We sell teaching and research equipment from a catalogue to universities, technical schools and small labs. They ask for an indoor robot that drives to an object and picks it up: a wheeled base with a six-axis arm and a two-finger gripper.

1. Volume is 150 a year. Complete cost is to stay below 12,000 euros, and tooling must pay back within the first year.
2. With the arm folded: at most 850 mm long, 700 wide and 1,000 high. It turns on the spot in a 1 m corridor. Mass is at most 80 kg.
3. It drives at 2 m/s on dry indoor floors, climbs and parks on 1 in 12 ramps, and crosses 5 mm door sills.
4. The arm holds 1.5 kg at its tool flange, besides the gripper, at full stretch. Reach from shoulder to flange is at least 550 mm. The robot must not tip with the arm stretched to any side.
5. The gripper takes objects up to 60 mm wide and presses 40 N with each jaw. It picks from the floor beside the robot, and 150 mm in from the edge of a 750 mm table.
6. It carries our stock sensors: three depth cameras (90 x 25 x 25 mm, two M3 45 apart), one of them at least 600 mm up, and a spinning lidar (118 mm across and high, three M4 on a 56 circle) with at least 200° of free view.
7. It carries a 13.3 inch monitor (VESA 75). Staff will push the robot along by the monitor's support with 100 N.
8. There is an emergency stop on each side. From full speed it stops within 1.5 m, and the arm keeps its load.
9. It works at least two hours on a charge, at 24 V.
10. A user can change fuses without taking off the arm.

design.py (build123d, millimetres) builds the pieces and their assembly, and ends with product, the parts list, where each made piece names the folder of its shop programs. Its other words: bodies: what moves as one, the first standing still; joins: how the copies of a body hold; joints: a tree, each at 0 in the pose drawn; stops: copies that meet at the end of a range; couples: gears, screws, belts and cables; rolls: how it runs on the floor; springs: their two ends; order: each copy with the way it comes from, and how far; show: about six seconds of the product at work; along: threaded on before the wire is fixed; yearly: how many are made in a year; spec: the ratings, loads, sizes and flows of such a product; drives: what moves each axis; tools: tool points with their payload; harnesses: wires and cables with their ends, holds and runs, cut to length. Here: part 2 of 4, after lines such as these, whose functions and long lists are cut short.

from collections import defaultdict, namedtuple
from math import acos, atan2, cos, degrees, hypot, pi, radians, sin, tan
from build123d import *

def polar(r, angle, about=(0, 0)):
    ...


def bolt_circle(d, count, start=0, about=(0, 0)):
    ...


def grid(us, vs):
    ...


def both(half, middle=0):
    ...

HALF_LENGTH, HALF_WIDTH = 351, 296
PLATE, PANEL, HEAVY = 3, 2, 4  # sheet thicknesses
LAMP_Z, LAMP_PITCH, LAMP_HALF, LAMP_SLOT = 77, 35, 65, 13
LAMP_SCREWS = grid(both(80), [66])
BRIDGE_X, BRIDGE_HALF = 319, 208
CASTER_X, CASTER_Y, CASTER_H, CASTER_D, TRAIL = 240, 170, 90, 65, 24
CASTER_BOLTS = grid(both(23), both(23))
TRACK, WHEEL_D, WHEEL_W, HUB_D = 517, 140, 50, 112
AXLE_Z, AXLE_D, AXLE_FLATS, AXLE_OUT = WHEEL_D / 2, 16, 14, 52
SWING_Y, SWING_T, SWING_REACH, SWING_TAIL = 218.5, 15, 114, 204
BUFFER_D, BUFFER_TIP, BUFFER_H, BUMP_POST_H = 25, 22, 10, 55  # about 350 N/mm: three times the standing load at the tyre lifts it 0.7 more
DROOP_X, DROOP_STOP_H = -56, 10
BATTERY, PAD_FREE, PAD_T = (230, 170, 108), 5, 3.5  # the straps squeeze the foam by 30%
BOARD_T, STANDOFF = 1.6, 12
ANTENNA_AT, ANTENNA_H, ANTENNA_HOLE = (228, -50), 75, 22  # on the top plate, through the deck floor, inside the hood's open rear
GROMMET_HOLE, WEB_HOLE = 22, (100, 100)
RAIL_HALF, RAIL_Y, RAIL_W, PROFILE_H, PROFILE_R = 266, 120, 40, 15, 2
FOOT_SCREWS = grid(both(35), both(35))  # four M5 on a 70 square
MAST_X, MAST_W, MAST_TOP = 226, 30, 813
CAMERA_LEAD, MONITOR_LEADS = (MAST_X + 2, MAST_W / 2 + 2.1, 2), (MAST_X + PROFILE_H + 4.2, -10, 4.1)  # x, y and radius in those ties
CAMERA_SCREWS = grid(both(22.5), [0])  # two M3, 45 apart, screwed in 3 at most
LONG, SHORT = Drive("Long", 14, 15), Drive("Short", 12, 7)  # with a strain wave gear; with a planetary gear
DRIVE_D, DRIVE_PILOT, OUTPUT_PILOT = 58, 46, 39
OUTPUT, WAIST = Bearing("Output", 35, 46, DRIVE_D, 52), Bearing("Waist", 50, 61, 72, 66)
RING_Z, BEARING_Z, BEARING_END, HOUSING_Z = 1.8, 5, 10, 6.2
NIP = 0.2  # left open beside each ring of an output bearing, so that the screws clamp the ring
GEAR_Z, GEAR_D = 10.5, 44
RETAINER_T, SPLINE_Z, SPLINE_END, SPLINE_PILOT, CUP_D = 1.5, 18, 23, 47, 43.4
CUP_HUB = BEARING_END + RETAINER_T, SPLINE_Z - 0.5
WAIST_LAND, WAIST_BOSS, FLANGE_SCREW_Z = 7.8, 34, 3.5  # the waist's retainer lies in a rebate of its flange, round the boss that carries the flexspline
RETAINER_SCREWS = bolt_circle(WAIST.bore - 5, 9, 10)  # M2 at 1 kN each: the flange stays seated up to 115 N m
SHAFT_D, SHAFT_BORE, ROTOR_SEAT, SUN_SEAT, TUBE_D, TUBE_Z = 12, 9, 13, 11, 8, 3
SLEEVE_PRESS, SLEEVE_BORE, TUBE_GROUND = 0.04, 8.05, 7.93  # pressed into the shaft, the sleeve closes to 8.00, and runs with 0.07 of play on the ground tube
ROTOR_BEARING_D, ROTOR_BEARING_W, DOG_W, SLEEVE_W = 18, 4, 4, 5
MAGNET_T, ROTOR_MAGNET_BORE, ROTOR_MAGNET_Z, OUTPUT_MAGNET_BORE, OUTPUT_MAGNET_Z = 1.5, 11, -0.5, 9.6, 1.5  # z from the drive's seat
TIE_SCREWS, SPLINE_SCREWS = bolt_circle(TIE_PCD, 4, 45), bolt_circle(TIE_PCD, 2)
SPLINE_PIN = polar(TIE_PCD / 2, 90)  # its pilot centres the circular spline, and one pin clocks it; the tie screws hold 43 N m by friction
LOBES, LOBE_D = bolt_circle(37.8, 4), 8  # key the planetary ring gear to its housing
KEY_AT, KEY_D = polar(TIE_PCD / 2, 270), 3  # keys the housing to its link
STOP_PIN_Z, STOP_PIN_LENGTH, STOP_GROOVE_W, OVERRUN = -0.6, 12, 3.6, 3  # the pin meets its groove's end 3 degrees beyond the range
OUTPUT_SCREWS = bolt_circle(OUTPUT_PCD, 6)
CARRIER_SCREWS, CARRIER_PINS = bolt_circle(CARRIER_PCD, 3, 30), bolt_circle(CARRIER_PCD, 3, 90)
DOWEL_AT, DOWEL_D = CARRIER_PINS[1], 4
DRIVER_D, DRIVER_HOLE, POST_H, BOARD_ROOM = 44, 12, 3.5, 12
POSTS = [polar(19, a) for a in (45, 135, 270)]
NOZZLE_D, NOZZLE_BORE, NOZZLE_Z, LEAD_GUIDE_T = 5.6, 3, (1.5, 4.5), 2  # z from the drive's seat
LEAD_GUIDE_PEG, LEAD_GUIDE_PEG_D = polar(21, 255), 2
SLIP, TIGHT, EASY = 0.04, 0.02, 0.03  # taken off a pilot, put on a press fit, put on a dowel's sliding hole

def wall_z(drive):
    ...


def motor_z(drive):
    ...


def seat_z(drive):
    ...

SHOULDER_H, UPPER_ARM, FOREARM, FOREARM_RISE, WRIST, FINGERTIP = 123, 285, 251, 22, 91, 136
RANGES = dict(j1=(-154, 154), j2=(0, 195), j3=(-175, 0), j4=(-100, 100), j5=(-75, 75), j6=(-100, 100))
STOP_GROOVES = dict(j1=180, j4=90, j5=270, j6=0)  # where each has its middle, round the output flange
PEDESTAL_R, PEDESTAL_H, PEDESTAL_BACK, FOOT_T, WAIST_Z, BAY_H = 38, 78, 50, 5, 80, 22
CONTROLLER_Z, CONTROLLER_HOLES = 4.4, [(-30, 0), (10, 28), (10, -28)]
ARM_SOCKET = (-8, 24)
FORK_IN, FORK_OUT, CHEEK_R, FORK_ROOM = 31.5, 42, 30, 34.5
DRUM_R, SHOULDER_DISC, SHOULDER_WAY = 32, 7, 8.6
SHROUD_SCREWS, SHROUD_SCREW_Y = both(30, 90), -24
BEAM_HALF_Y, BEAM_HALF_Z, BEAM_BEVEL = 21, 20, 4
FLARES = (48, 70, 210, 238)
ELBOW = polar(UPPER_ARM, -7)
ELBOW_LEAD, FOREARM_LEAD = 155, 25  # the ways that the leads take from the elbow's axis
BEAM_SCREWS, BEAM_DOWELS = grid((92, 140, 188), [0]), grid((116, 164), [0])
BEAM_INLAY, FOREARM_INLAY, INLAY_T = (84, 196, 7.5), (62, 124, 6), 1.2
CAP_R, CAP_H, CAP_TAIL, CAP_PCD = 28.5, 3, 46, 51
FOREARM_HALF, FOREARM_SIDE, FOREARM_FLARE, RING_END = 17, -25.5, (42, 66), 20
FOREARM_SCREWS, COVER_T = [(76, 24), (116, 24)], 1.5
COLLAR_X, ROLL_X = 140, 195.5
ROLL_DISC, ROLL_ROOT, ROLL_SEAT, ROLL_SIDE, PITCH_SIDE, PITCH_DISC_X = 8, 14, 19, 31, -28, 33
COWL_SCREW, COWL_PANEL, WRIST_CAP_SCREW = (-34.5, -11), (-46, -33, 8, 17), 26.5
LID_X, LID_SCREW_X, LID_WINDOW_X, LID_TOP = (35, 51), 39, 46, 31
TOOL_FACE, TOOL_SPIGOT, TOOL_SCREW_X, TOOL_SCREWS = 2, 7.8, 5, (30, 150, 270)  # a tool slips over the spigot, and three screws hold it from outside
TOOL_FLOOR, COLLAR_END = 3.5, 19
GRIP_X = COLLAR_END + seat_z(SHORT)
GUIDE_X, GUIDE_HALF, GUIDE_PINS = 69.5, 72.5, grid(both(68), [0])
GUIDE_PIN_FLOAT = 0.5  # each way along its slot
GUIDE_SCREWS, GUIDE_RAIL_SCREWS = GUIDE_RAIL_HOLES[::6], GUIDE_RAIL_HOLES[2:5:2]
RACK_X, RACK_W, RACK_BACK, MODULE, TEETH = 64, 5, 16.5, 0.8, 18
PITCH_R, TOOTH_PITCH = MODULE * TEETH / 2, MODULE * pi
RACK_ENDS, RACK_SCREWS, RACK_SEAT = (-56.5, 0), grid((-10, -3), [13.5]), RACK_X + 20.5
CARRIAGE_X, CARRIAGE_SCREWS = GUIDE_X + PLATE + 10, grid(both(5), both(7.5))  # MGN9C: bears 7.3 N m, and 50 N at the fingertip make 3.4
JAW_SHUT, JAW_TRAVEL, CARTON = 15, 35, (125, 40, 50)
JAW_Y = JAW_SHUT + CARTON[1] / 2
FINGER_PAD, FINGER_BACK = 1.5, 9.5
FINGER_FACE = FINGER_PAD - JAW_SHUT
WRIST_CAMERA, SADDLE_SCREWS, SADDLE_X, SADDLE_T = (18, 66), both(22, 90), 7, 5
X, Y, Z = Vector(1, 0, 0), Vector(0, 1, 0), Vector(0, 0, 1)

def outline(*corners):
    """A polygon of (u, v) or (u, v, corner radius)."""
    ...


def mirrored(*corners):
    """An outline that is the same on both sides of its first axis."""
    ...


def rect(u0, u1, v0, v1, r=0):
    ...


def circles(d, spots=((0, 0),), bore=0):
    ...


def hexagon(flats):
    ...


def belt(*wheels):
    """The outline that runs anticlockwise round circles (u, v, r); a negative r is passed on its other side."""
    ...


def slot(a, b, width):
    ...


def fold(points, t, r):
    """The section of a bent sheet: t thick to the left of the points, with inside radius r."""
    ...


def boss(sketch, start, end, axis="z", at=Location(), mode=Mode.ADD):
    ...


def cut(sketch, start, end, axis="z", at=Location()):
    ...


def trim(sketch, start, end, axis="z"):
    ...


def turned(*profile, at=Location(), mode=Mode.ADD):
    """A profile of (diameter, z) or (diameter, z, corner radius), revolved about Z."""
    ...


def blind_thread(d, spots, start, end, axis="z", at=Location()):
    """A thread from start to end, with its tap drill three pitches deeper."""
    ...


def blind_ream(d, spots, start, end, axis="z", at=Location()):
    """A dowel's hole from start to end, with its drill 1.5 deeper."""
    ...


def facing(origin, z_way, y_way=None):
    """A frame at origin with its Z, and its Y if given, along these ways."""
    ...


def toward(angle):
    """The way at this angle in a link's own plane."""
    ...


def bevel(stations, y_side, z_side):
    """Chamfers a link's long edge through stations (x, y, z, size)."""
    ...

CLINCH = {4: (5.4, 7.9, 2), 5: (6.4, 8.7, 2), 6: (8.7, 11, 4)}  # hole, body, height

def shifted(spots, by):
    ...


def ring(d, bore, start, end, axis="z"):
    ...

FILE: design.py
def flange_blank(bearing):
    pilot, seat = OUTPUT_PILOT - SLIP, bearing.bore + TIGHT / 2
    if bearing is WAIST:
        end = CUP_HUB[0]
        outside = [(pilot, RING_Z), (bearing.bore + 4, RING_Z), (bearing.bore + 4, BEARING_Z), (seat, BEARING_Z), (seat, WAIST_LAND - 0.2), (seat - 0.4, WAIST_LAND),
                   (WAIST_BOSS, WAIST_LAND), (WAIST_BOSS, end - 0.4), (WAIST_BOSS - 0.8, end)]
    else:
        end = BEARING_END - NIP
        outside = [(pilot, BEARING_Z), (seat, BEARING_Z), (seat, end - 0.4), (seat - 0.8, end)]
    mouth = [(TUBE_D - 1, TUBE_Z), (TUBE_D - 1, 2.4), (8, 1.2), (10, 0.4), (13, 0)]  # flared for the lead, behind the tube's shoulder
    with BuildPart() as p:
        turned((pilot - 0.6, 0), (pilot, 0.3), *outside, (TUBE_D + 0.6, end), (TUBE_D, end - 0.3), (TUBE_D, TUBE_Z), *mouth)
    return p.part


def flange(bearing):
    with BuildPart() as p:
        add(flange_blank(bearing))
        for d, spots in ((3, OUTPUT_SCREWS), (DOWEL_D - TIGHT, CARRIER_PINS), (3.4, CARRIER_SCREWS)):
            cut(circles(d, spots), 0, CUP_HUB[0])
        cut(circles(6, CARRIER_SCREWS), 0, FLANGE_SCREW_Z)
    return p.part


def make_output_flange():
    return flange(OUTPUT)


def make_waist_flange():
    with BuildPart() as p:
        add(flange(WAIST))
        cut(circles(2.2, RETAINER_SCREWS), 0, WAIST_LAND)
        cut(circles(4.1, RETAINER_SCREWS), 0, FLANGE_SCREW_Z)
    return p.part


def make_output_retainer():
    """Between flexspline and flange: it holds the inner ring at shoulder and elbow, where a second bearing shares the moment."""
    sheet = BEARING_END, CUP_HUB[0]
    with BuildPart() as p:
        boss(circles(OUTPUT.bore + 3.6, bore=TUBE_D + 2), *sheet)
        cut(circles(3.4, CARRIER_SCREWS), *sheet)
        cut(circles(DOWEL_D + 0.3, CARRIER_PINS), *sheet)
    return p.part


def waist_retainer_blank():
    bore, pilot, rim, face, back = WAIST_BOSS + 0.4, WAIST.bore - SLIP, WAIST.bore + 4, WAIST_LAND + NIP, CUP_HUB[0]
    with BuildPart() as p:
        turned((bore, face), (pilot - 0.6, face), (pilot, face + 0.3), (pilot, BEARING_END), (rim, BEARING_END), (rim, back), (bore, back))
    return p.part


def make_waist_retainer():
    """Piloted in the waist bearing's inner ring, which its own screws clamp to the flange's collar."""
    with BuildPart() as p:
        add(waist_retainer_blank())
        cut(circles(2, RETAINER_SCREWS), WAIST_LAND, CUP_HUB[0])
    return p.part


def shaft_end(drive):
    return seat_z(drive) + ROTOR_MAGNET_Z + MAGNET_T


def shaft_blank(drive):
    nose, motor, end = wall_z(drive) - 7, motor_z(drive), shaft_end(drive)
    sun, journal, rotor, magnet, step = SUN_SEAT - SLIP, SHAFT_D + TIGHT / 2, ROTOR_SEAT - SLIP, ROTOR_MAGNET_BORE - SLIP, end - MAGNET_T
    collar = [(ROTOR_SEAT + 1, motor), (ROTOR_SEAT + 1, motor + 0.6), (rotor, motor + 0.6)]  # rotor and magnet each stop on a shoulder
    with BuildPart() as p:
        turned((SHAFT_BORE, nose), (sun - 0.6, nose), (sun, nose + 0.3), (sun, nose + 6.5), (journal - 0.4, nose + 6.5), (journal, nose + 6.7), (journal, motor), *collar,
               (rotor, motor + drive.stack), (journal, motor + drive.stack), (journal, step - 0.2), (journal - 0.4, step), (magnet, step), (magnet, end - 0.3), (magnet - 0.6, end), (SHAFT_BORE, end))
    return p.part


def rotor_shaft(drive):
    with BuildPart() as p:
        add(shaft_blank(drive))
        cut(rect(-7, 7, *both((DOG_W + SLIP) / 2)), 0, wall_z(drive) - 5)  # takes the sun gear's dogs
    return p.part


def make_long_shaft():
    return rotor_shaft(LONG)


def make_short_shaft():
    return rotor_shaft(SHORT)


def make_long_lead_tube():
    return ring(TUBE_GROUND, TUBE_D - 1, TUBE_Z, seat_z(LONG) + POST_H)


def make_short_lead_tube():
    return ring(TUBE_GROUND, TUBE_D - 1, TUBE_Z, seat_z(SHORT) + POST_H)


def make_lead_bush():
    """On the tube's end, z = 0 on the drive's seat: it carries the output magnet, and turns round the lead guide's nozzle."""
    bore, tube, seat, head, top = TUBE_D - 1, TUBE_D, OUTPUT_MAGNET_BORE - SLIP, DRIVER_HOLE - 1, POST_H + BOARD_T
    with BuildPart() as p:
        turned((tube + 0.4, OUTPUT_MAGNET_Z), (seat - 0.4, OUTPUT_MAGNET_Z), (seat, OUTPUT_MAGNET_Z + 0.2), (seat, OUTPUT_MAGNET_Z + MAGNET_T), (head, OUTPUT_MAGNET_Z + MAGNET_T), (head, top - 0.4),
               (head - 0.8, top), (bore + 2.2, top), (bore + 0.7, top - 0.4), (bore, top - 1.1), (bore, POST_H), (tube, POST_H), (tube, OUTPUT_MAGNET_Z + 0.2))
    return p.part


def make_lead_guide():
    """On the driver board, z = 0 on the drive's seat: its nozzle grips the outgoing wires on the joint's axis, so that no twist reaches their plug."""
    (low, high), board, screw_y = NOZZLE_Z, POST_H + BOARD_T, POSTS[2][1]
    foot, top = board + LEAD_GUIDE_T, board + 2 * LEAD_GUIDE_T
    with BuildPart() as p:
        boss(outline((screw_y + 2.2, board), (screw_y + 4, board), (screw_y + 4, foot), (-5, foot), (-2.3, board + 0.5), (-2.3, low + 0.5), (-1.7, low + 0.5),
                     (-1.7, top, 1.5), (screw_y + 2.2, top, 0.5)), -1.5, 1.5, "x")
        boss(belt((*POSTS[2], 2.6), (*LEAD_GUIDE_PEG, 1.2)), board, foot)
        boss(circles(LEAD_GUIDE_PEG_D, [LEAD_GUIDE_PEG]), POST_H, board)
        boss(circles(NOZZLE_D), low, high)
        turned((0, low), (NOZZLE_BORE + 0.8, low), (NOZZLE_BORE, low + 0.6), (NOZZLE_BORE, high - 0.4), (NOZZLE_BORE + 0.3, high), (0, high), mode=Mode.SUBTRACT)
        cut(rect(-0.4, 0.4, 0, NOZZLE_D), low, high)  # the wires are pressed in one by one
        cut(circles(2.2, POSTS[2:]), board, foot)
    return p.part


# ---- Arm. Each drive's frame in the link that holds it, and in the link that it turns:
HOLDS = dict(
    j1=facing((0, 0, WAIST_Z), -Z, X),
    j2=facing((0, FORK_IN + 1, 0), -Y, -Z),
    j3=facing((ELBOW[0], FORK_IN - seat_z(LONG), ELBOW[1]), Y, toward(ELBOW_LEAD)),
    j4=facing((ROLL_X, 0, FOREARM_RISE), -X, Z),
    j5=facing((0, ROLL_SEAT - seat_z(SHORT), 0), Y, -X),
    j6=facing((WRIST, 0, 0), -X, -Y),
    grip=facing((GRIP_X, 0, 0), -X, Z),
)
TURNS = dict(
    j1=facing((0, 0, WAIST_Z - SHOULDER_H), -Z, -Y),
    j2=facing((0, FORK_IN + 1, 0), -Y, X),
    j3=facing((0, FORK_IN - seat_z(LONG), 0), Y, toward(FOREARM_LEAD)),
    j4=facing((ROLL_X - FOREARM, 0, 0), -X, Z),
    j5=facing((0, ROLL_SEAT - seat_z(SHORT), 0), Y, X),
    j6=facing((0, 0, 0), -X, Z),
    grip=HOLDS["grip"],
)


def bearing_of(joint):
    return WAIST if joint == "j1" else OUTPUT


def drive_seat(joint, drive, thread, blind=False, tie=3):
    """In a link: the pilot bore that houses a drive's board, the hole of its key pin and the threads of its tie screws."""
    at, seat = HOLDS[joint], seat_z(drive)
    turned((0, seat), (DRIVE_PILOT + 0.6, seat), (DRIVE_PILOT, seat + 0.3), (DRIVE_PILOT, seat + BOARD_ROOM), (0, seat + BOARD_ROOM), at=at, mode=Mode.SUBTRACT)
    blind_ream(KEY_D + EASY, [KEY_AT], seat, seat + 5, at=at)
    if blind:
        blind_thread(3, TIE_SCREWS, seat, seat + thread, at=at)
    else:
        cut(circles(tie, TIE_SCREWS), seat, seat + thread, at=at)


def output_seat(joint, through, screws=6, lead=14):
    """In a link: the pilot recess, dowel hole, screw holes and lead hole for a drive's output flange."""
    at = TURNS[joint]
    turned((0, 0), (OUTPUT_PILOT, 0), (OUTPUT_PILOT, 0.7), (OUTPUT_PILOT + 0.6, 1), (0, 1), at=at, mode=Mode.SUBTRACT)
    cut(circles(3.4, OUTPUT_SCREWS[::6 // screws]), -through, 0, at=at)
    cut(circles(DOWEL_D + EASY, [DOWEL_AT]), -through, 0, at=at)
    if lead:
        cut(circles(lead), -through, 0, at=at)


def stop_groove(joint):
    """In a link: the arc in which the drive's stop pin runs, so that no hand can wind up the lead."""
    r = bearing_of(joint).pcd / 2
    half = RANGES[joint][1] + OVERRUN - degrees((STOP_GROOVE_W - KEY_D) / 2 / r)
    with BuildSketch(mode=Mode.PRIVATE) as s:
        with BuildLine(mode=Mode.PRIVATE):
            way = CenterArc((0, 0), r, STOP_GROOVES[joint] - half, 2 * half)
        SlotArc(way, STOP_GROOVE_W)
    cut(s.sketch, STOP_PIN_Z - 0.4, 1, at=TURNS[joint])


def make_pedestal():
    flank = 29
    blend = ((PEDESTAL_R + 12) ** 2 - (flank + 12) ** 2) ** 0.5 + 0.5
    with BuildPart() as p:
        boss(rect(-41, PEDESTAL_BACK + 2, -41, 41, 4), 0, FOOT_T)
        boss(belt((0, 0, PEDESTAL_R), (blend, -flank - 12, -12), (PEDESTAL_BACK - 4, 4 - flank, 4), (PEDESTAL_BACK - 4, flank - 4, 4), (blend, flank + 12, -12)), FOOT_T, PEDESTAL_H)
        cut(circles(DRIVE_D + 1), WAIST_Z - seat_z(LONG), PEDESTAL_H)
        cut(circles(WAIST.housing + 0.6), WAIST_Z - SPLINE_Z - 0.5, PEDESTAL_H)
        drive_seat("j1", LONG, 10, tie=3.4)
        cut(circles(69), 0, CONTROLLER_Z + BOARD_T)  # controller's bay
        cut(mirrored((-25.5, 23, 8), (30, 23, 8)), 0, BAY_H)
        cut(rect(18, PEDESTAL_BACK - 3, -23, 23, 8), 0, BAY_H)
        cut(rect(16, PEDESTAL_BACK - 3, *both(8, ARM_SOCKET[0]), 7.5), 0, 28.5)
        cut(rect(31.5, PEDESTAL_BACK - 3, -23, 23, 7.5), 0, 44)
        cut(circles(12.2, [ARM_SOCKET]), PEDESTAL_BACK - 3, PEDESTAL_BACK, "x")
        cut(circles(5.5, FOOT_SCREWS), 0, FOOT_T)
        blind_thread(2.5, CONTROLLER_HOLES, CONTROLLER_Z + BOARD_T, 12)
    return p.part


SHOULDER_UNDER = WAIST_Z - SHOULDER_H - 1
SHOULDER_SEAT = FORK_IN + 1 - seat_z(LONG)
SHROUD_SPOTS = [facing(Y * SHROUD_SCREW_Y, toward(a)) for a in SHROUD_SCREWS]
SUPPORT_BORE, SUPPORT_D, SUPPORT_W = 15, 24, 5  # 6802


def shoulder_upright(grow=0):
    flank = [(26, -28.5, grow - 9), (20, -34, grow - 3), (21, -38.5, grow + 1)]
    return belt((0, 0, DRIVE_D / 2 + grow), *[(-x, z, r) for x, z, r in flank], *reversed(flank))


def journal(at, root):
    """The stub on which a fork's far bearing floats, from root to beyond the cheek's inner face."""
    d, end = SUPPORT_BORE - TIGHT / 2, FORK_IN + SUPPORT_W
    turned((0, root), (17.5, root), (17.5, FORK_IN), (d, FORK_IN), (d, end - 0.4), (d - 0.8, end), (0, end), at=at)


def make_shoulder():
    with BuildPart() as p:
        boss(circles(2 * PEDESTAL_R), SHOULDER_UNDER, SHOULDER_UNDER + SHOULDER_DISC)
        boss(shoulder_upright(), 0.5 - FORK_IN, SHOULDER_SEAT, "y")
        cut(circles(90, bore=2 * PEDESTAL_R), SHOULDER_UNDER, -30)
        journal(facing((0, 0, 0), -Y), FORK_IN - 0.5)
        drive_seat("j2", LONG, 8, blind=True)
        output_seat("j1", SHOULDER_DISC - 1)
        stop_groove("j1")
        cut(slot((0, 0), (0, -23.5), SHOULDER_WAY), SHOULDER_UNDER, -20)  # lead way
        for at in SHROUD_SPOTS:
            cut(circles(3), DRIVE_PILOT / 2 - 1, DRUM_R, at=at)
    return p.part


def make_shoulder_shroud():
    disc, back, rim = SHOULDER_UNDER + SHOULDER_DISC, 0.5 - FORK_IN, PEDESTAL_R + 1
    with BuildPart() as p:
        boss(circles(2 * PEDESTAL_R), disc + 0.2, -10)
        trim(outline((-rim, disc), (rim, disc), (rim, -33.5), (19.5, -29, 2), (16, -24), (-20, -22), (-rim, -26)), back, -back, "y")
        turned((0, disc + 0.2), (2 * PEDESTAL_R, disc + 0.2), (2 * PEDESTAL_R, -33.5), (0, -33.5))
        boss(circles(2 * DRUM_R), back, -back, "y")
        cut(circles(DRIVE_D + 0.7), -40, 40, "y")
        cut(shoulder_upright(0.35), -40, SHOULDER_SEAT + 0.3, "y")
        cut(rect(-17.35, 17.35, -40, 18, 6), disc, -20)  # over the waist's screws and lead
        for at in SHROUD_SPOTS:
            boss(circles(7), DRIVE_D / 2, DRUM_R - 1, at=at)
            cut(circles(3.4), DRIVE_D / 2 - 1, DRUM_R, at=at)
            cut(circles(6.4), DRUM_R - 1, DRUM_R + 1, at=at)
    return p.part


def cap_screws(way, about=(0, 0)):
    return bolt_circle(CAP_PCD, 2, way + 90, about)


def upper_arm_half(side):
    """What both halves share; side is 1 for the left one."""
    x0, x1, x2, x3 = FLARES
    z, out, beam = BEAM_HALF_Z, side * FORK_OUT, side * BEAM_HALF_Y
    heel, knee = (294, 6), polar(CHEEK_R, 228, ELBOW)
    back = lambda x: z + (heel[1] - z) * (x - x2) / (heel[0] - x2)
    front = lambda x: -z + (knee[1] + z) * (x - x2) / (knee[0] - x2)
    with BuildPart() as p:
        boss(belt((0, 0, CHEEK_R), (28, -z - 12, -12), (60, 2 - z, 2), (60, z - 2, 2), (28, z + 12, -12)), 0, out, "y")
        boss(outline((50, -z), (x2, -z, 9), knee, polar(CHEEK_R, 24, ELBOW), (*heel, 6), (x2, z), (50, z)), 0, out, "y")
        boss(circles(2 * CHEEK_R, [ELBOW]), 0, out, "y")
        cut(outline((x0, out), (x1, beam), (x2, beam), (x3, out)), -80, 80)
        bevel([(30, out, z, -0.2), (x0, out, z, BEAM_BEVEL), (x1, beam, z, BEAM_BEVEL), (x2, beam, z, BEAM_BEVEL), (x3, out, back(x3), 13), (305, out, back(305), 3)], side, 1)
        bevel([(30, out, -z, -0.2), (x0, out, -z, BEAM_BEVEL), (x1, beam, -z, BEAM_BEVEL), (x2, beam, -z, BEAM_BEVEL), (x3, out, front(x3), BEAM_BEVEL), (258, out, front(258), -0.2)], side, -1)
        # the forks' gaps
        cut(belt((0, 0, FORK_ROOM), (-20, 0, 45)), 0, side * FORK_IN, "y")
        cut(circles(2 * FORK_ROOM, [ELBOW]), 0, side * FORK_IN, "y")
        cut(outline((200, -33), (ELBOW[0] - 8, -33), (ELBOW[0] - 8, 30), (330, 30), (330, -80), (200, -80)), 0, side * FORK_IN, "y")
        fillet(p.edges().filter_by(Axis.Y).filter_by(lambda edge: abs(edge.length - FORK_IN) < 0.01), 0.5)  # the gaps' corners
        # the hollow and its bosses
        wall = z - 2.5
        room = outline((36.5, -wall, 5.5), (x2 + 1, -wall, 10), (227, -29.5, 5.5), (246, -29.5, 5.5), (254, -10, 20), (263, -3, 5.5), (263, 8.5, 5.5), (x2, wall, 10), (36.5, wall, 5.5))
        cut(room, 0, side * (BEAM_HALF_Y - 3), "y")
        cut(rect(36.5, 54, -14, 14, 5.5), 0, side * 31, "y")
        cut(outline((230, -25, 5.5), (247, -25, 5.5), (254, -9.5, 20), (262, -3, 5.5), (262, 6, 5.5), (230, 8, 5.5)), 0, side * 31, "y")
        boss(circles(10, BEAM_SCREWS + BEAM_DOWELS), 0, side * (BEAM_HALF_Y - 2), "y")
        blind_ream(DOWEL_D + (-TIGHT if side > 0 else EASY), BEAM_DOWELS, 0, side * (4 if side > 0 else 5), "y")
        a, b, half = BEAM_INLAY
        cut(rect(a, b, -half, half, 3.5), beam - side * INLAY_T, beam, "y")
        cut(circles(2.5, cap_screws(0) + cap_screws(ELBOW_LEAD, ELBOW)), side * FORK_IN, out, "y")
    return p.part


def make_upper_arm_left():
    with BuildPart() as p:
        add(upper_arm_half(1))
        output_seat("j2", 10)
        drive_seat("j3", LONG, FORK_OUT - FORK_IN)
        cut(circles(DRIVE_PILOT), FORK_IN + 5, FORK_OUT, "y")
        for about, way, floor in (((0, 0), 0, FORK_IN + 5), (ELBOW, ELBOW_LEAD, FORK_IN + 3)):  # lead ways
            cut(slot(polar(15, way, about), polar(40, way, about), 9), floor, FORK_OUT, "y")
            cut(circles(8, [polar(40.5, way, about)]), 28, FORK_OUT, "y")
        cut(circles(3.4, BEAM_SCREWS), 0, BEAM_HALF_Y, "y")
        cut(circles(6, BEAM_SCREWS), 10, BEAM_HALF_Y, "y")
    return p.part


def make_upper_arm_right():
    seat = SUPPORT_D - TIGHT / 2
    with BuildPart() as p:
        add(upper_arm_half(-1))
        for x, z in ((0, 0), ELBOW):  # bearing seats
            turned((0, FORK_IN), (seat + 0.8, FORK_IN), (seat, FORK_IN + 0.4), (seat, FORK_IN + SUPPORT_W), (21, FORK_IN + SUPPORT_W), (21, FORK_OUT), (0, FORK_OUT),
                   at=facing((x, 0, z), -Y), mode=Mode.SUBTRACT)
            cut(circles(DRIVE_PILOT, [(x, z)], bore=29), -FORK_OUT, -FORK_IN - 3, "y")
        blind_thread(3, BEAM_SCREWS, 0, -8, "y")
    return p.part


def cap(plan, hollow, dished=True):
    """A shallow printed cover on z = 0."""
    with BuildPart() as p:
        boss(plan, 0, CAP_H)
        rim = p.faces().sort_by(Axis.Z)[-1].edges()
        if dished:
            chamfer(rim, 1.2)
            turned((36, CAP_H), (37, CAP_H - 0.6), (39, CAP_H - 0.6), (40, CAP_H), mode=Mode.SUBTRACT)
            turned((0, CAP_H), (0, CAP_H - 0.6), (19, CAP_H - 0.6), (22, CAP_H), mode=Mode.SUBTRACT)
        else:
            fillet(rim, 2)
        for room in hollow:
            cut(room, 0, 1.2)
        cut(circles(2.8, cap_screws(0)), 0, CAP_H)
        for spot, outside in zip(cap_screws(0), bolt_circle(70, 2, 90)):
            cut(slot(spot, outside, 5.4), 1.5, CAP_H)
    return p.part


def make_joint_cap():
    return cap(belt((0, 0, CAP_R), (CAP_TAIL - 3, -9, 4), (CAP_TAIL - 3, 9, 4)), [circles(45), slot((0, 0), (40, 0), 9)])


def make_wrist_cap():
    with BuildPart() as p:
        add(cap(belt((0, 0, CAP_R), (40, -9, 6), (40, 9, 6)), [circles(45)], dished=False))
        cut(circles(2.3, [(WRIST_CAP_SCREW, 0)]), 0, CAP_H)
        cut(circles(4.4, [(WRIST_CAP_SCREW, 0)]), CAP_H - 1, CAP_H)
    return p.part


def make_pitch_cover():
    return cap(belt((0, 0, CAP_R), (46, -3.5, 4), (46, 3.5, 4)), [circles(36), slot((0, 0), (43.5, 0), 8)])


def inlay(start, end, half):
    with BuildPart() as p:
        boss(rect(start + 0.3, end - 0.3, 0.3 - half, half - 0.3, 3.2), *both(INLAY_T / 2), "y")
    return p.part


def make_beam_screw_cover():
    return inlay(*BEAM_INLAY)


def make_forearm_screw_cover():
    return inlay(*FOREARM_INLAY)


def make_forearm():
    (x0, x1), x2, mid, half = FOREARM_FLARE, 126, FOREARM_RISE, FOREARM_HALF
    top, under = lambda x: 43 - (x - x0) / 14, lambda x: 3 + (x - x0) / 21
    root = [(COLLAR_X, under(COLLAR_X), 8.2), (COLLAR_X, mid - 23.2), (COLLAR_X + 1, mid), (COLLAR_X, mid + 23.2), (COLLAR_X, top(COLLAR_X), 8.2)]
    with BuildPart() as p:
        boss(outline(polar(DRUM_R, -10), (33, under(33), 9.5), *root, (x0, top(x0)), polar(DRUM_R, 104)), FOREARM_SIDE, half, "y")
        cut(outline((x0, FOREARM_SIDE), (x1, -half), (COLLAR_X + 1, -half), (COLLAR_X + 1, FOREARM_SIDE)), -40, 60)
        for edge, z_side in ((top, 1), (under, -1)):
            bevel([(x0 + 2, half, edge(x0 + 2), -0.2), (x1, half, edge(x1), 3), (x2 - 8, half, edge(x2 - 8), 3), (x2 + 6, half, edge(x2 + 6), -0.2)], 1, z_side)
            bevel([(x0, FOREARM_SIDE, edge(x0), -0.2), (x1, -half, edge(x1), 3), (x2 - 8, -half, edge(x2 - 8), 3), (x2 + 6, -half, edge(x2 + 6), -0.2)], -1, z_side)
        boss(circles(2 * DRUM_R), FOREARM_SIDE, RING_END, "y")
        boss(circles(DRIVE_D, [(0, mid)]), COLLAR_X, ROLL_X - seat_z(SHORT), "x")
        cut(circles(DRIVE_D + 1), FORK_IN - seat_z(LONG) + 1, RING_END, "y")
        output_seat("j3", 8)
        drive_seat("j4", SHORT, 8, blind=True)
        # the trunnion's pilot, the hollow and the lead ways
        cut(circles(OUTPUT_PILOT), FOREARM_SIDE, FOREARM_SIDE + 1, "y")
        cut(outline((33, 9, 7.5), (134, mid - 9, 7.5), (134, mid + 9, 7.5), (26, 37, 7.5)), FOREARM_SIDE, half - 5, "y")
        cut(slot((0, 0), polar(42, FOREARM_LEAD), 7), FOREARM_SIDE, -19, "y")
        cut(circles(12, [(-3, mid)]), 126, COLLAR_X + 5, "x")
        cut(slot((0, mid + 15), (0, mid + 35), 8), COLLAR_X + 4, ROLL_X, "x")
        a, b, wide = FOREARM_INLAY
        cut(rect(a, b, *both(wide, mid), 3.5), half - INLAY_T, half, "y")
        cut(circles(2.4, FOREARM_SCREWS), 0, half, "y")
        cut(circles(4.6, FOREARM_SCREWS), half - 3.2, half, "y")
    return p.part


def make_forearm_cover():
    (x0, x1), mid, half = FOREARM_FLARE, FOREARM_RISE, FOREARM_HALF
    with BuildPart() as p:
        boss(fold([(137, -half), (x1, -half), (x0, FOREARM_SIDE), (10, FOREARM_SIDE)], COVER_T, 0.5), 0, 45)
        trim(outline((21, 5.5, 2), (137, mid - 11, 4), (137, mid + 11, 4), (22, 40, 8), (12, 18, 3)), -40, 0, "y")
        boss(circles(5.6, FOREARM_SCREWS), -half, half - 5, "y")
        cut(circles(1.7, FOREARM_SCREWS), half - 14.5, half - 5, "y")
    return p.part


TRUNNION_Z = -FOREARM_SIDE - 1


def trunnion_blank():
    pilot = OUTPUT_PILOT - SLIP
    with BuildPart() as p:
        turned((0, TRUNNION_Z), (pilot - 0.6, TRUNNION_Z), (pilot, TRUNNION_Z + 0.3), (pilot, TRUNNION_Z + 3), (0, TRUNNION_Z + 3))
        journal(Location(), TRUNNION_Z + 3)
    return p.part


def make_elbow_trunnion():
    with BuildPart() as p:
        add(trunnion_blank())
        cut(circles(3.4, OUTPUT_SCREWS), TRUNNION_Z, TRUNNION_Z + 3)
    return p.part


ROLL_BACK = ROLL_X - FOREARM - 1
ROLL_FRONT = ROLL_BACK + ROLL_DISC

def make_roll_bracket():
    with BuildPart() as p:
        boss(belt((0, 0, DRIVE_D / 2), (-36, 38, -20), (-55, 17, 1), (-55, -17, 1), (-36, -38, -20)), ROLL_ROOT, ROLL_SIDE, "y")
        cut(rect(-39.5, 40, 0, ROLL_SEAT), -40, 40)
        turned((DRIVE_D, ROLL_BACK), (DRIVE_D, ROLL_FRONT), (DRIVE_D + 20, ROLL_FRONT + 10), (DRIVE_D + 20, ROLL_BACK), at=facing((0, 0, 0), X), mode=Mode.SUBTRACT)
        boss(circles(DRIVE_D), ROLL_BACK, ROLL_FRONT, "x")
        output_seat("j4", ROLL_DISC - 1, screws=3)
        stop_groove("j4")
        drive_seat("j5", SHORT, ROLL_SIDE - ROLL_SEAT)
        cut(slot((-15, 0), (-33, 0), 8.6), ROLL_SEAT, ROLL_SIDE - 2, "y")  # lead way
        cut(circles(2.5, cap_screws(0)), ROLL_SEAT, ROLL_SIDE, "y")
        cut(circles(2, [(-WRIST_CAP_SCREW, 0)]), ROLL_SEAT, ROLL_SIDE, "y")
        cut(circles(2.4, [COWL_SCREW]), ROLL_SEAT, ROLL_SIDE, "y")
        cut(circles(4.6, [COWL_SCREW]), ROLL_SEAT + 2, ROLL_SIDE, "y")
    return p.part


LOOP_OUT, LOOP_IN, LOOP_BORE = (169, 54.5), (-42, 0), 3.8  # where the roll joint's loop leaves the forearm, and enters the cowl


def make_loop_clip():
    x, z = LOOP_OUT
    with BuildPart() as p:
        boss(outline((-9, z - 6), (9, z - 6), (9, z - 3.5), (4, z + 3.8, 3), (-4, z + 3.8, 3), (-9, z - 3.5)), *both(6, x), "x")
        cut(circles(DRIVE_D, [(0, FOREARM_RISE)]), *both(6, x), "x")
        cut(circles(LOOP_BORE, [(0, z)]), *both(6, x), "x")
    return p.part


def make_roll_cowl():
    start, far = ROLL_FRONT + 0.2, ROLL_SEAT - seat_z(SHORT) + RING_Z
    with BuildPart() as p:
        boss(circles(DRIVE_D, bore=DRIVE_D - 4), start, -13, "x")
        cut(rect(*COWL_PANEL, 2), 0, DRIVE_D)
        boss(circles(DRIVE_D - 1.4, bore=DRIVE_D - 4), start, -13, "x")  # floor of the sunk panel
        trim(rect(far, ROLL_SEAT, -30, 30), start, 0, "x")
        boss(rect(far, far + 1.6, -22, 22), start, -13, "x")
        boss(slot(COWL_SCREW, (COWL_SCREW[0], -18.5), 6), 9, ROLL_SEAT, "y")
        boss(circles(13, [LOOP_IN]), 26.5, 31)
        cut(rect(-60, start, -30, 30), -40, 40)
        cut(circles(DRIVE_D + 1), -40, 40, "y")
        cut(circles(LOOP_BORE, [LOOP_IN]), 20, 32)
        cut(circles(1.7, [COWL_SCREW]), 10.5, ROLL_SEAT, "y")
    return p.part


def make_pitch_bracket():
    inside, seat = ROLL_SEAT - seat_z(SHORT) + 1, WRIST - seat_z(SHORT)
    with BuildPart() as p:
        boss(belt((0, 0, DRIVE_D / 2), (31, -31.5, -12), (PITCH_DISC_X + 4, -17.5, 2), (PITCH_DISC_X + 4, 17.5, 2), (31, 31.5, -12)), PITCH_SIDE, inside, "y")
        cut(rect(PITCH_DISC_X, 60, -40, 40), -40, 40)
        boss(circles(DRIVE_D), PITCH_DISC_X, seat, "x")
        cut(rect(0, 60, -40, PITCH_SIDE), -40, 40)
        output_seat("j5", 8)
        stop_groove("j5")
        drive_seat("j6", SHORT, 8, blind=True)
        cut(circles(42), PITCH_DISC_X + 3, seat, "x")
        cut(circles(36), PITCH_SIDE, inside - 5, "y")
        cut(slot((0, 0), (43.5, 0), 7), PITCH_SIDE, inside - 2.5, "y")  # lead way
        cut(circles(8, [(44, 0)]), PITCH_SIDE, -19, "y")
        cut(circles(2.5, cap_screws(0)), PITCH_SIDE, inside, "y")
        for d, x in ((2.5, LID_SCREW_X), (6, LID_WINDOW_X)):
            cut(circles(d, [(x, 0)]), 18, DRIVE_D / 2)
    return p.part


def make_pitch_lid():
    """Shuts the hole through which the last joint's lead is seen."""
    with BuildPart() as p:
        boss(rect(*LID_X, -6.5, 6.5, 3), DRIVE_D / 2 - 2, LID_TOP)
        chamfer(p.faces().sort_by(Axis.Z)[-1].edges(), 0.8)
        cut(circles(DRIVE_D), *LID_X, "x")
        boss(circles(5.6, [(LID_WINDOW_X, 0)]), DRIVE_D / 2 - 2, LID_TOP)
        cut(circles(2.8, [(LID_SCREW_X, 0)]), 0, LID_TOP)
    return p.part


SADDLE_SPOTS = [facing(X * SADDLE_X, Vector(0, *polar(1, a))) for a in SADDLE_SCREWS]
TOOL_SPOTS = [facing(X * TOOL_SCREW_X, Vector(0, *polar(1, a))) for a in TOOL_SCREWS]


def tool_flange_blank():
    spigot = DRIVE_PILOT - SLIP
    with BuildPart() as p:
        turned((14, 0), (OUTPUT_PILOT, 0), (OUTPUT_PILOT, -0.7), (OUTPUT_PILOT + 0.6, -1), (DRIVE_D - 0.6, -1), (DRIVE_D, -0.7), (DRIVE_D, TOOL_FACE), (spigot, TOOL_FACE),
               (spigot, TOOL_SPIGOT - 0.5), (spigot - 1, TOOL_SPIGOT), (36, TOOL_SPIGOT), (36, TOOL_FLOOR), (16, TOOL_FLOOR), (14, TOOL_FLOOR - 1), at=facing((0, 0, 0), X))
    return p.part


def make_tool_flange():
    with BuildPart() as p:
        add(tool_flange_blank())
        output_seat("j6", TOOL_FLOOR, screws=3)
        stop_groove("j6")
        for at in TOOL_SPOTS:
            cut(circles(3), 17, DRIVE_PILOT / 2, at=at)
    return p.part


def collar_blank():
    with BuildPart() as p:
        boss(circles(DRIVE_D, bore=DRIVE_PILOT), TOOL_FACE, COLLAR_END, "x")
        chamfer(p.edges().filter_by(GeomType.CIRCLE), 0.3)
    return p.part


def make_gripper_collar():
    with BuildPart() as p:
        add(collar_blank())
        blind_thread(3, TIE_SCREWS, seat_z(SHORT), seat_z(SHORT) + 8, at=HOLDS["grip"])
        blind_ream(KEY_D + EASY, [KEY_AT], seat_z(SHORT), seat_z(SHORT) + 5, at=HOLDS["grip"])
        for d, spots in ((3, SADDLE_SPOTS), (3.2, TOOL_SPOTS)):
            for at in spots:
                cut(circles(d), DRIVE_PILOT / 2 - 1, DRIVE_D / 2, at=at)
    return p.part


def guide_plan():
    end = GUIDE_HALF - 3
    return belt((end, -9.5, 3), (end, 9.5, 3), (0, 0, DRUM_R), (-end, 9.5, 3), (-end, -9.5, 3), (0, 0, DRUM_R))


GUIDE_SEAT = GRIP_X - RING_Z


def make_guide_housing():
    floor = GUIDE_SEAT + 2
    with BuildPart() as p:
        boss(guide_plan(), GUIDE_SEAT - 2, GUIDE_X, "x")
        cut(circles(DRIVE_D + 0.1), GUIDE_SEAT - 2, GUIDE_SEAT, "x")
        cut(circles(43), GUIDE_SEAT, GUIDE_X, "x")
        cut(rect(-53.5, 53.5, *both(RACK_BACK + 0.05), 3.2), RACK_X - 0.2, GUIDE_X, "x")  # the racks' backs run on its greased walls, which set the mesh
        cut(rect(-53.5, 53.5, *both(RACK_BACK - 4), 3.2), floor, GUIDE_X, "x")
        cut(circles(3.4, TIE_SCREWS), GUIDE_SEAT, GUIDE_X, "x")
        cut(circles(6, TIE_SCREWS), floor, GUIDE_X, "x")
        blind_thread(3, GUIDE_SCREWS, GUIDE_X, GUIDE_X - 7, "x")
        blind_ream(KEY_D - TIGHT, GUIDE_PINS, GUIDE_X, GUIDE_X - 7, "x")
    return p.part


LEG = (-13, 0, 10.5, RACK_BACK - 0.3)  # the finger's leg, which reaches its rack


def guide_plate_blank():
    with BuildPart() as p:
        boss(guide_plan(), GUIDE_X, GUIDE_X + PLATE, "x")
        for s in (-1, 1):  # the slots' ends stop the fingers
            cut(rect(s * (JAW_SHUT + LEG[0]), s * (JAW_SHUT + JAW_TRAVEL + LEG[1]), s * (LEG[2] - 0.5), s * 40), GUIDE_X, GUIDE_X + PLATE, "x")
        cut(circles(3.4, GUIDE_SCREWS), GUIDE_X, GUIDE_X + PLATE, "x")
        cut(circles(8.5), GUIDE_X, GUIDE_X + PLATE, "x")  # clears the pinion's screw
    return p.part


def make_guide_plate():
    """One pin locates it, and the other clocks it in a slot."""
    sheet, (hole, (y, z)) = (GUIDE_X, GUIDE_X + PLATE), GUIDE_PINS
    with BuildPart() as p:
        add(guide_plate_blank())
        cut(circles(3, GUIDE_RAIL_SCREWS), *sheet, "x")
        cut(circles(KEY_D + EASY, [hole]), *sheet, "x")
        cut(slot(*grid(both(GUIDE_PIN_FLOAT, y), [z]), KEY_D + EASY), *sheet, "x")
    return p.part


PINION_BORE, PINION_FLATS = 7.5, 6


def pinion_hub_blank():
    stub, seat = PINION_BORE - 2 * SLIP, RACK_X - GRIP_X
    end, undercut = seat + RACK_W - 0.2, [(stub - 0.6, seat), (stub - 0.6, seat + 0.9), (stub, seat + 0.9)]
    with BuildPart() as p:
        turned((0, -1), (42, -1), (42, 5), (11, 5), (11, seat), *undercut, (stub, end - 0.4), (stub - 0.8, end), (0, end), at=facing((GRIP_X, 0, 0), X))
    return p.part


def make_pinion_hub():
    with BuildPart() as p:
        add(pinion_hub_blank())
        output_seat("grip", 5, screws=3, lead=0)
        for s in (-1, 1):
            cut(rect(-9, 9, s * (PINION_FLATS / 2 - SLIP), s * 9), RACK_X, GUIDE_X, "x")
        cut(circles(4), GRIP_X, GUIDE_X, "x")
        cut(circles(6, OUTPUT_SCREWS[::2]), -5, -2, at=TURNS["grip"])
    return p.part


BACKLASH, PRESSURE_ANGLE = 0.08, 20


def pinion_bore():
    return circles(PINION_BORE) & rect(-9, 9, *both(PINION_FLATS / 2))


def make_pinion():
    base, tip, root = PITCH_R * cos(radians(PRESSURE_ANGLE)), PITCH_R + MODULE, PITCH_R - 1.25 * MODULE
    involute = lambda r: tan(acos(base / r)) - acos(base / r)
    half = lambda r: degrees((TOOTH_PITCH / 2 - BACKLASH) / (2 * PITCH_R) + involute(PITCH_R) - involute(r))
    flank = [polar(r, half(r)) for r in (base + (tip - base) * (k / 5) ** 2 for k in range(6))]
    with BuildPart() as p:
        with BuildSketch(mode=Mode.PRIVATE) as tooth:
            with BuildLine():
                Polyline((root - 0.5, 0), polar(root - 0.4, half(base)), flank[0])
                Spline(*flank)
                RadiusArc(flank[-1], (tip, 0), tip)
                mirror(about=Plane.XZ)
            make_face()
        with BuildSketch():
            Circle(root)
            with PolarLocations(0, TEETH, 90):
                add(tooth.sketch)
            add(pinion_bore(), mode=Mode.SUBTRACT)
        extrude(amount=RACK_W)
    return p.part


RACK_GAPS = [k * TOOTH_PITCH - JAW_Y for k in range(-8, 11)]


def rack_blank():
    with BuildPart() as p:
        boss(rect(*RACK_ENDS, PITCH_R - MODULE, RACK_BACK), RACK_X, RACK_X + RACK_W, "x")
        cut(circles(2.5, RACK_SCREWS), RACK_X, RACK_X + RACK_W, "x")
    return p.part


def make_rack():
    half = lambda depth: (TOOTH_PITCH / 2 + BACKLASH) / 2 - depth * tan(radians(PRESSURE_ANGLE))
    with BuildPart() as p:
        add(rack_blank())
        for y in RACK_GAPS:
            cut(outline(*[(y + s * half(d), PITCH_R + d) for s, d in ((-1, -MODULE), (1, -MODULE), (1, 1.25 * MODULE), (-1, 1.25 * MODULE))]), RACK_X, RACK_X + RACK_W, "x")
    return p.part


FINGER_SEAT = CARRIAGE_X + 3.5
SIDE_MOUTH, BACK_MOUTH = 99, 110  # the screws' channels open here, while their walls are still 1.2 thick


def make_finger():
    """y = 0 at the middle of its carriage."""
    root = GUIDE_X + PLATE + 0.6
    with BuildPart() as p:
        boss(mirrored((root, 21), (FINGER_SEAT, 21, 6), (116, 12.5, 30), (FINGERTIP, 10.5, 3)), FINGER_FACE, FINGER_BACK, "y")
        trim(outline((root, FINGER_FACE), (FINGERTIP, FINGER_FACE), (FINGERTIP, FINGER_FACE + 4), (FINGER_SEAT + 3, FINGER_BACK, 6), (root, FINGER_BACK)), -30, 30)
        cut(rect(-20, 20, *both(LEG[2])), root, CARRIAGE_X, "x")
        boss(rect(*LEG), RACK_X + RACK_W, root, "x")
        for spots, d, head, seat in ((CARRIAGE_SCREWS, 3.4, 6, FINGER_SEAT), (RACK_SCREWS, 3.1, 5.2, RACK_SEAT)):
            cut(circles(d, spots), RACK_X, FINGER_SEAT, "x")
            cut(circles(head, spots), seat, FINGERTIP, "x")
        for y, z in CARRIAGE_SCREWS:
            cut(rect(y, FINGER_BACK, *both(3, z)), FINGER_SEAT if y > 0 else BACK_MOUTH, FINGERTIP, "x")
        for y, z in RACK_SCREWS:
            cut(rect(*both(2.6, y), z, 21), SIDE_MOUTH, FINGERTIP, "x")
        (y, z), neighbour = CARRIAGE_SCREWS[1], RACK_SCREWS[1]  # these two share a channel
        cut(slot((y, z), neighbour, 4), FINGER_SEAT, FINGERTIP, "x")
        cut(rect(y, FINGER_BACK, z, 21), BACK_MOUTH, FINGERTIP, "x")
    return p.part


def make_finger_pad():
    with BuildPart() as p:
        boss(mirrored((102, 12, 2), (FINGERTIP - 1, 8, 2)), FINGER_FACE - FINGER_PAD, FINGER_FACE, "y")
    return p.part


def make_wrist_camera_bracket():
    back, height = WRIST_CAMERA
    with BuildPart() as p:
        boss(circles(DRIVE_D + 7), 0.5, back, "x")
        trim(outline((0, 0), polar(60, 54), polar(60, 126)), 0, back, "x")
        plate = [(17, 20), (17, height - 12, 5), (36, height - 12, 9), (36, height + 10, 9)]
        boss(outline(*plate, *[(-c[0], *c[1:]) for c in reversed(plate)]), back - SADDLE_T, back, "x")
        boss(outline((2, 31), (back - SADDLE_T, 31), (back - SADDLE_T, height - 8)), -2.5, 2.5, "y")  # rib
        cut(circles(DRIVE_D), 0, back, "x")
        cut(circles(3.4, shifted(CAMERA_SCREWS, (0, height))), 0, back, "x")
        for at in SADDLE_SPOTS:
            cut(circles(3.4), DRIVE_D / 2 - 1, 40, at=at)
            cut(circles(6.4), DRIVE_D / 2 + 3, 40, at=at)
    return p.part


# ---- Standard parts
def screw(head, d, length, key, top):
    tip = 0.12 * d
    with BuildPart() as p:
        turned((0, -length), (d - 2 * tip, -length), (d, tip - length), *head, (0, top))
        cut(hexagon(key), top - 0.35 * d, top)
    return p.part


def make_cap_screw(d, length):
    head, key = {2: (3.8, 1.5), 2.5: (4.5, 2), 3: (5.5, 2.5), 4: (7, 3), 5: (8.5, 4), 6: (10, 5)}[d]
    return screw([(d, 0), (head, 0), (head, 0.9 * d), (0.9 * head, d)], d, length, key, d)


def make_button_screw(d, length):
    head, key, top = {2.5: (4.7, 1.5, 1.4), 3: (5.7, 2, 1.65), 4: (7.6, 2.5, 2.2), 5: (9.5, 3, 2.75), 6: (10.5, 4, 3.3)}[d]
    return screw([(d, 0), (head, 0), (head, 0.15 * top), (0.8 * head, 0.7 * top, 0.5 * d), (0.47 * head, top)], d, length, key, top)


def make_countersunk_screw():
    return screw([(4, -2.48), (8.96, 0)], 4, 12, 2.5, 0)


def make_tapping_screw():
    with BuildPart() as p:
        turned((0, -9.5), (0.4, -9.5), (2.2, -7.7), (2.2, 0), (4.2, 0), (4.2, 1), (2.8, 1.8), (0, 1.8))
        cut(rect(-1, 1, -0.25, 0.25), 0.9, 1.8)
        cut(rect(-0.25, 0.25, -1, 1), 0.9, 1.8)
    return p.part


def make_clinch_nut(d):
    hole, body, height = CLINCH[d]
    with BuildPart() as p:
        turned((d, -0.9), (hole, -0.9), (hole, 0), (body, 0), (body, height), (d, height))
    return p.part


def make_stud():
    with BuildPart() as p:
        turned((0, 0), (5, 0), (5, 11.4), (3.8, 12), (0, 12))
    return p.part


def make_lock_nut(d):
    flats, body, height = {5: (8, 4.7, 6.2), 6: (10, 5.2, 7)}[d]
    with BuildPart() as p:
        boss(hexagon(flats), 0, body)
        turned((0, body), (0.94 * flats, body), (0.8 * flats, height), (0, height))
        cut(circles(d), 0, height)
    return p.part


def make_slot_nut():
    """z = 0 under the slot's lips."""
    with BuildPart() as p:
        boss(rect(-6, 6, -5, 5, 1), -3.5, 0)
        boss(rect(-6, 6, -2.9, 2.9), 0, 1.2)
        cut(circles(5), -3.5, 1.2)
    return p.part


def make_dowel(d, length):
    with BuildPart() as p:
        turned((0, 0), (0.8 * d, 0), (d, 0.1 * d), (d, length - 0.1 * d), (0.8 * d, length), (0, length))
    return p.part


def make_e_clip():
    with BuildPart() as p:
        boss(circles(18.5, bore=9), 0, 1.1)
        cut(mirrored((0, 3.7), (10, 4.2)), 0, 1.1)
    return p.part


def make_race(bore, d, width, outer):
    """The inner or the outer ring of a ball bearing."""
    split = bore + (d - bore) / 3
    return ring(d, split + 0.1, 0, width) if outer else ring(split, bore, 0, width)


def make_roller_ring(bearing, outer):
    split = (bearing.bore + bearing.d) / 2
    return ring(bearing.d, split, BEARING_Z, BEARING_END) if outer else ring(split - 0.1, bearing.bore, BEARING_Z, BEARING_END)


def make_grommet():
    with BuildPart() as p:
        turned((16, -2), (21, -2), (23.6, -0.5), (23.6, 0), (GROMMET_HOLE, 0), (GROMMET_HOLE, PLATE), (27, PLATE), (27, PLATE + 2, 1), (16, PLATE + 2))
    return p.part


CLIP = 5
BEAM_TIES, FOREARM_TIE = (206, 158), (116, 22.1, 15.75)  # x; x, middle and half height of the section
BEAM_EYE = facing((0, -10, BEAM_HALF_Z + 2.6), -X)
FOREARM_EYE = facing((0, FOREARM_HALF + 1.1, FOREARM_TIE[2] + 0.4), Vector(-1, -0.6, 0.6))


def make_mast_tie():
    """Drawn tight round the mast and its leads."""
    (front, back), (left, right) = both(PROFILE_H / 2 - PROFILE_R, MAST_X + PROFILE_H / 2), both(MAST_W / 2 - PROFILE_R)
    inside = [(front, left, PROFILE_R), (back, left, PROFILE_R), MONITOR_LEADS, (back, right, PROFILE_R), CAMERA_LEAD]
    with BuildPart() as p:
        boss(belt(*[(x, y, r + 1.1) for x, y, r in inside]), -1.8, 1.8)
        boss(rect(back, back + 7, right - 5, right, 0.8), -2.8, 2.8)
        cut(belt(*inside), -3, 3)
    return p.part


def make_cable_tie(half_y, half_z, corner, eye):
    """Drawn round a link of this section, with the lead in an eye."""
    corners = [(half_y, half_z - corner), (half_y - corner, half_z)]
    corners += [(-y, z) for y, z in reversed(corners)]
    corners += [(-y, -z) for y, z in corners]
    with BuildPart() as p:
        boss(belt(*[(y, z, 1.1) for y, z in corners]), -1.8, 1.8, "x")
        boss(circles(6.2), -1.7, 1.7, at=eye)
        boss(rect(half_y - 14, half_y - 9, half_z, half_z + 4.5, 0.8), -2.8, 2.8, "x")
        cut(outline(*corners), -3, 3, "x")
        cut(circles(4), -6, 6, at=eye)
    return p.part


def make_cable_clip():
    with BuildPart() as p:
        boss(outline((-CLIP / 2, 0), (CLIP / 2, 0), (CLIP / 2, CLIP, 2), (-CLIP / 2, CLIP, 2)), -3, 3, "x")
        cut(circles(3.5, [(0, CLIP / 2)]), -3, 3, "x")
        cut(rect(-0.4, 0.4, CLIP / 2, CLIP), -3, 3, "x")
    return p.part


def make_tie_mount():
    with BuildPart() as p:
        boss(rect(-9.5, 9.5, -9.5, 9.5, 2), 0, 1.5)
        boss(rect(-4.5, 4.5, -4.5, 4.5), 1.5, 4.5)
        for axis in "xy":
            cut(rect(-2, 2, 1.5, 3.2), -5, 5, axis)
    return p.part


def make_bump_stop():
    with BuildPart() as p:
        turned((0, -8), (6, -8), (6, 0), (BUFFER_D, 0), (BUFFER_D, 5), (BUFFER_TIP, BUFFER_H, 1), (0, BUFFER_H))
    return p.part


def make_droop_stop():
    with BuildPart() as p:
        turned((0, -DROOP_STOP_H), (16.8, -DROOP_STOP_H), (20, 0), (0, 0))
    return p.part


def make_stator(drive):
    start, end = motor_z(drive), motor_z(drive) + drive.stack
    d = DRIVE_PILOT - SLIP
    with BuildPart() as p:
        turned((27, start), (29, start), (29, start - 2, 1), (42, start - 2, 1), (42, start), (d, start), (d, end), (42, end), (42, end + 2, 1), (29, end + 2, 1), (29, end), (27, end))
    return p.part


def make_rotor(drive):
    return ring(26, ROTOR_SEAT, motor_z(drive) + 0.6, motor_z(drive) + drive.stack - 0.6)


def make_ring_gear():
    d, end = GEAR_D - SLIP, wall_z(SHORT)
    with BuildPart() as p:
        turned((0, GEAR_Z), (d, GEAR_Z), (d, end - 0.5), (d - 1, end), (0, end))
        boss(circles(LOBE_D - SLIP, LOBES), GEAR_Z, end - 1)
        cut(circles(39), GEAR_Z, end)
    return p.part


def make_carrier():
    with BuildPart() as p:
        boss(circles(38.6, bore=14.4), BEARING_END, wall_z(SHORT) - 0.6)
        boss(circles(DOWEL_D - SLIP, CARRIER_PINS), BEARING_Z, BEARING_END)
        cut(circles(3, CARRIER_SCREWS), BEARING_END, BEARING_END + 7)
    return p.part


def input_hub(drive, start):
    """Sits on the rotor shaft's nose, with two dogs in its slot."""
    wall = wall_z(drive)
    turned((SHAFT_BORE, start), (14, start), (14, wall - 0.5), (SUN_SEAT, wall - 0.5), (SUN_SEAT, wall - 7.5), (SHAFT_BORE, wall - 7.5))
    boss(rect(-6, 6, *both(DOG_W / 2)) - circles(SHAFT_BORE), wall - 7.5, wall - 5.2)


def make_sun():
    with BuildPart() as p:
        input_hub(SHORT, GEAR_Z + 0.5)
    return p.part


def make_wave_generator():
    with BuildPart() as p:
        input_hub(LONG, SPLINE_Z - 2)
        boss(circles(CUP_D - 1.2, bore=13), SPLINE_Z + 0.5, SPLINE_END)
    return p.part


def make_flexspline():
    face, back = CUP_HUB
    with BuildPart() as p:
        turned((14.4, face), (28, face), (28, face + 0.5), (CUP_D, face + 0.5), (CUP_D, SPLINE_END), (CUP_D - 1, SPLINE_END), (CUP_D - 1, face + 1), (28, face + 1), (28, back), (14.4, back))
        cut(circles(DOWEL_D + SLIP, CARRIER_PINS), face, back)
        cut(circles(3, CARRIER_SCREWS), face, back)
    return p.part


def make_circular_spline():
    """A slice of the drive's wall: piloted in both housings, pinned, and clamped by the tie screws."""
    with BuildPart() as p:
        boss(circles(DRIVE_D), SPLINE_Z, SPLINE_END)
        boss(circles(SPLINE_PILOT - SLIP), SPLINE_Z - 1.3, SPLINE_END + 1.3)
        for d, spots in ((CUP_D + 0.2, [(0, 0)]), (3.4, TIE_SCREWS), (2.2, SPLINE_SCREWS), (KEY_D + EASY, [SPLINE_PIN])):
            cut(circles(d, spots), 0, wall_z(LONG))
    return p.part


def make_hub_stator():
    """About the wheel's middle, with the axle toward -Y."""
    with BuildPart() as p:
        boss(circles(AXLE_D), -AXLE_OUT, 20, "y")
        for s in (-1, 1):
            cut(rect(-10, 10, s * AXLE_FLATS / 2, s * 10), -AXLE_OUT, SWING_Y + SWING_T / 2 - TRACK / 2, "y")
        boss(circles(94), -15, 15, "y")
    return p.part


def make_hub_rotor():
    half = WHEEL_W / 2
    with BuildPart() as p:
        turned((AXLE_D + 0.1, -half), (HUB_D, -half), (HUB_D, half), (94, half), (84, half + 2), (0, half + 2), (0, 20.1), (AXLE_D + 0.1, 20.1), (AXLE_D + 0.1, 15.1),
               (95, 15.1), (95, -15.1), (AXLE_D + 0.1, -15.1), at=facing((0, 0, 0), Y))
        boss(circles(6, bolt_circle(102, 6, 30)), half, half + 1.5, "y")
    return p.part


def make_tyre():
    half = WHEEL_W / 2
    tread = [corner for y in (-12, 0, 12) for corner in ((WHEEL_D, y - 1), (WHEEL_D - 4, y - 1), (WHEEL_D - 4, y + 1), (WHEEL_D, y + 1))]
    with BuildPart() as p:
        turned((HUB_D, -half), (WHEEL_D, -half, 7), *tread, (WHEEL_D, half, 7), (HUB_D, half), at=facing((0, 0, 0), Y))
    return p.part


def make_caster_plate():
    with BuildPart() as p:
        boss(rect(-31, 31, -31, 31, 6), -PLATE, 0)
        turned((0, -PLATE), (44, -PLATE), (44, -9), (12, -9), (12, -14.2), (22, -14.2), (22, -17), (0, -17))
        cut(circles(6.6, CASTER_BOLTS), -PLATE, 0)
    return p.part


CASTER_AXLE = (TRAIL, CASTER_D / 2 - CASTER_H)


def make_caster_fork():
    with BuildPart() as p:
        boss(belt((*CASTER_AXLE, 9), (18, -12.1, 3), (-18, -12.1, 3)), -17, 17, "y")
        cut(rect(-40, 40, -90, -14.1), -14, 14, "y")
        boss(circles(48), -14.1, -9.1)
        cut(circles(12.1), -15, -9)
        boss(circles(8, [CASTER_AXLE]), -17.5, 17.5, "y")
    return p.part


def make_caster_wheel():
    with BuildPart() as p:
        turned((8.1, -13.9), (22, -13.9), (22, -12), (CASTER_D, -12, 5), (CASTER_D, 12, 5), (22, 12), (22, 13.9), (8.1, 13.9), at=facing((0, 0, 0), Y))
    return p.part


def make_battery():
    with BuildPart() as p:
        Box(*BATTERY, align=(Align.CENTER, Align.CENTER, Align.MIN))
        fillet(p.edges(), 4)
    return p.part


def make_cased_unit(size, screws):
    """A box of electronics with a flanged foot."""
    (x, y), height = [max(half / 2, *(abs(s[k]) + 5 for s in screws)) for k, half in enumerate(size[:2])], size[2]
    with BuildPart() as p:
        boss(rect(-x, x, -y, y, 3), 0, PLATE)
        boss(rect(*both(size[0] / 2), *both(size[1] / 2), 3), PLATE, height)
        cut(circles(4.5, screws), 0, PLATE)
        if size[1] > 100:  # cooling fins
            for v in range(-48, 49, 8):
                cut(rect(-x, x, *both(2.5, v)), height - 6, height)
    return p.part


def make_lamp():
    """x = 0 on the caster bridge."""
    lens = HALF_LENGTH - PANEL - 0.5 - BRIDGE_X
    with BuildPart() as p:
        boss(rect(*both(LAMP_HALF + 4), *both(28, LAMP_Z), 4), 0, lens, "x")
        boss(slot(*LAMP_SCREWS, 14), 0, PLATE, "x")
        cut(circles(4.5, LAMP_SCREWS), 0, PLATE, "x")
    return p.part


def panel_part(front, d, depth):
    """A switch or socket for a round panel hole, with the panel's face at z = 0."""
    with BuildPart() as p:
        turned((0, -depth), (d - 1.5, -depth), (d - 1.5, -9), (d, -9), (d, 0), *front)
    return p.part


STOP_DEPTH, SWITCH_DEPTH, SOCKET_DEPTH = 26, 26, 10


def make_stop_button():
    return panel_part([(21, 0), (21, 4), (14, 4), (14, 8), (30, 8, 1), (30, 14, 2), (20, 17), (17, 17), (14, 15.8), (0, 15.8)], 16, STOP_DEPTH)


def make_main_switch():
    return panel_part([(22, 0), (22, 3, 1), (14, 3), (14, 8, 1), (0, 8)], 16, SWITCH_DEPTH)


def make_charge_socket():
    return panel_part([(20, 0), (20, 2), (16, 2), (16, 8), (12, 8), (12, 2), (0, 2)], 16, SOCKET_DEPTH)


def make_arm_socket():
    return panel_part([(16, 0), (16, 2), (12, 2), (12, 9), (0, 9)], 12, SOCKET_DEPTH)


def make_antenna():
    return panel_part([(17, 0), (17, 4), (12, 7), (9, ANTENNA_H, 3), (0, ANTENNA_H)], 12, SOCKET_DEPTH)


PLUG_END = 44
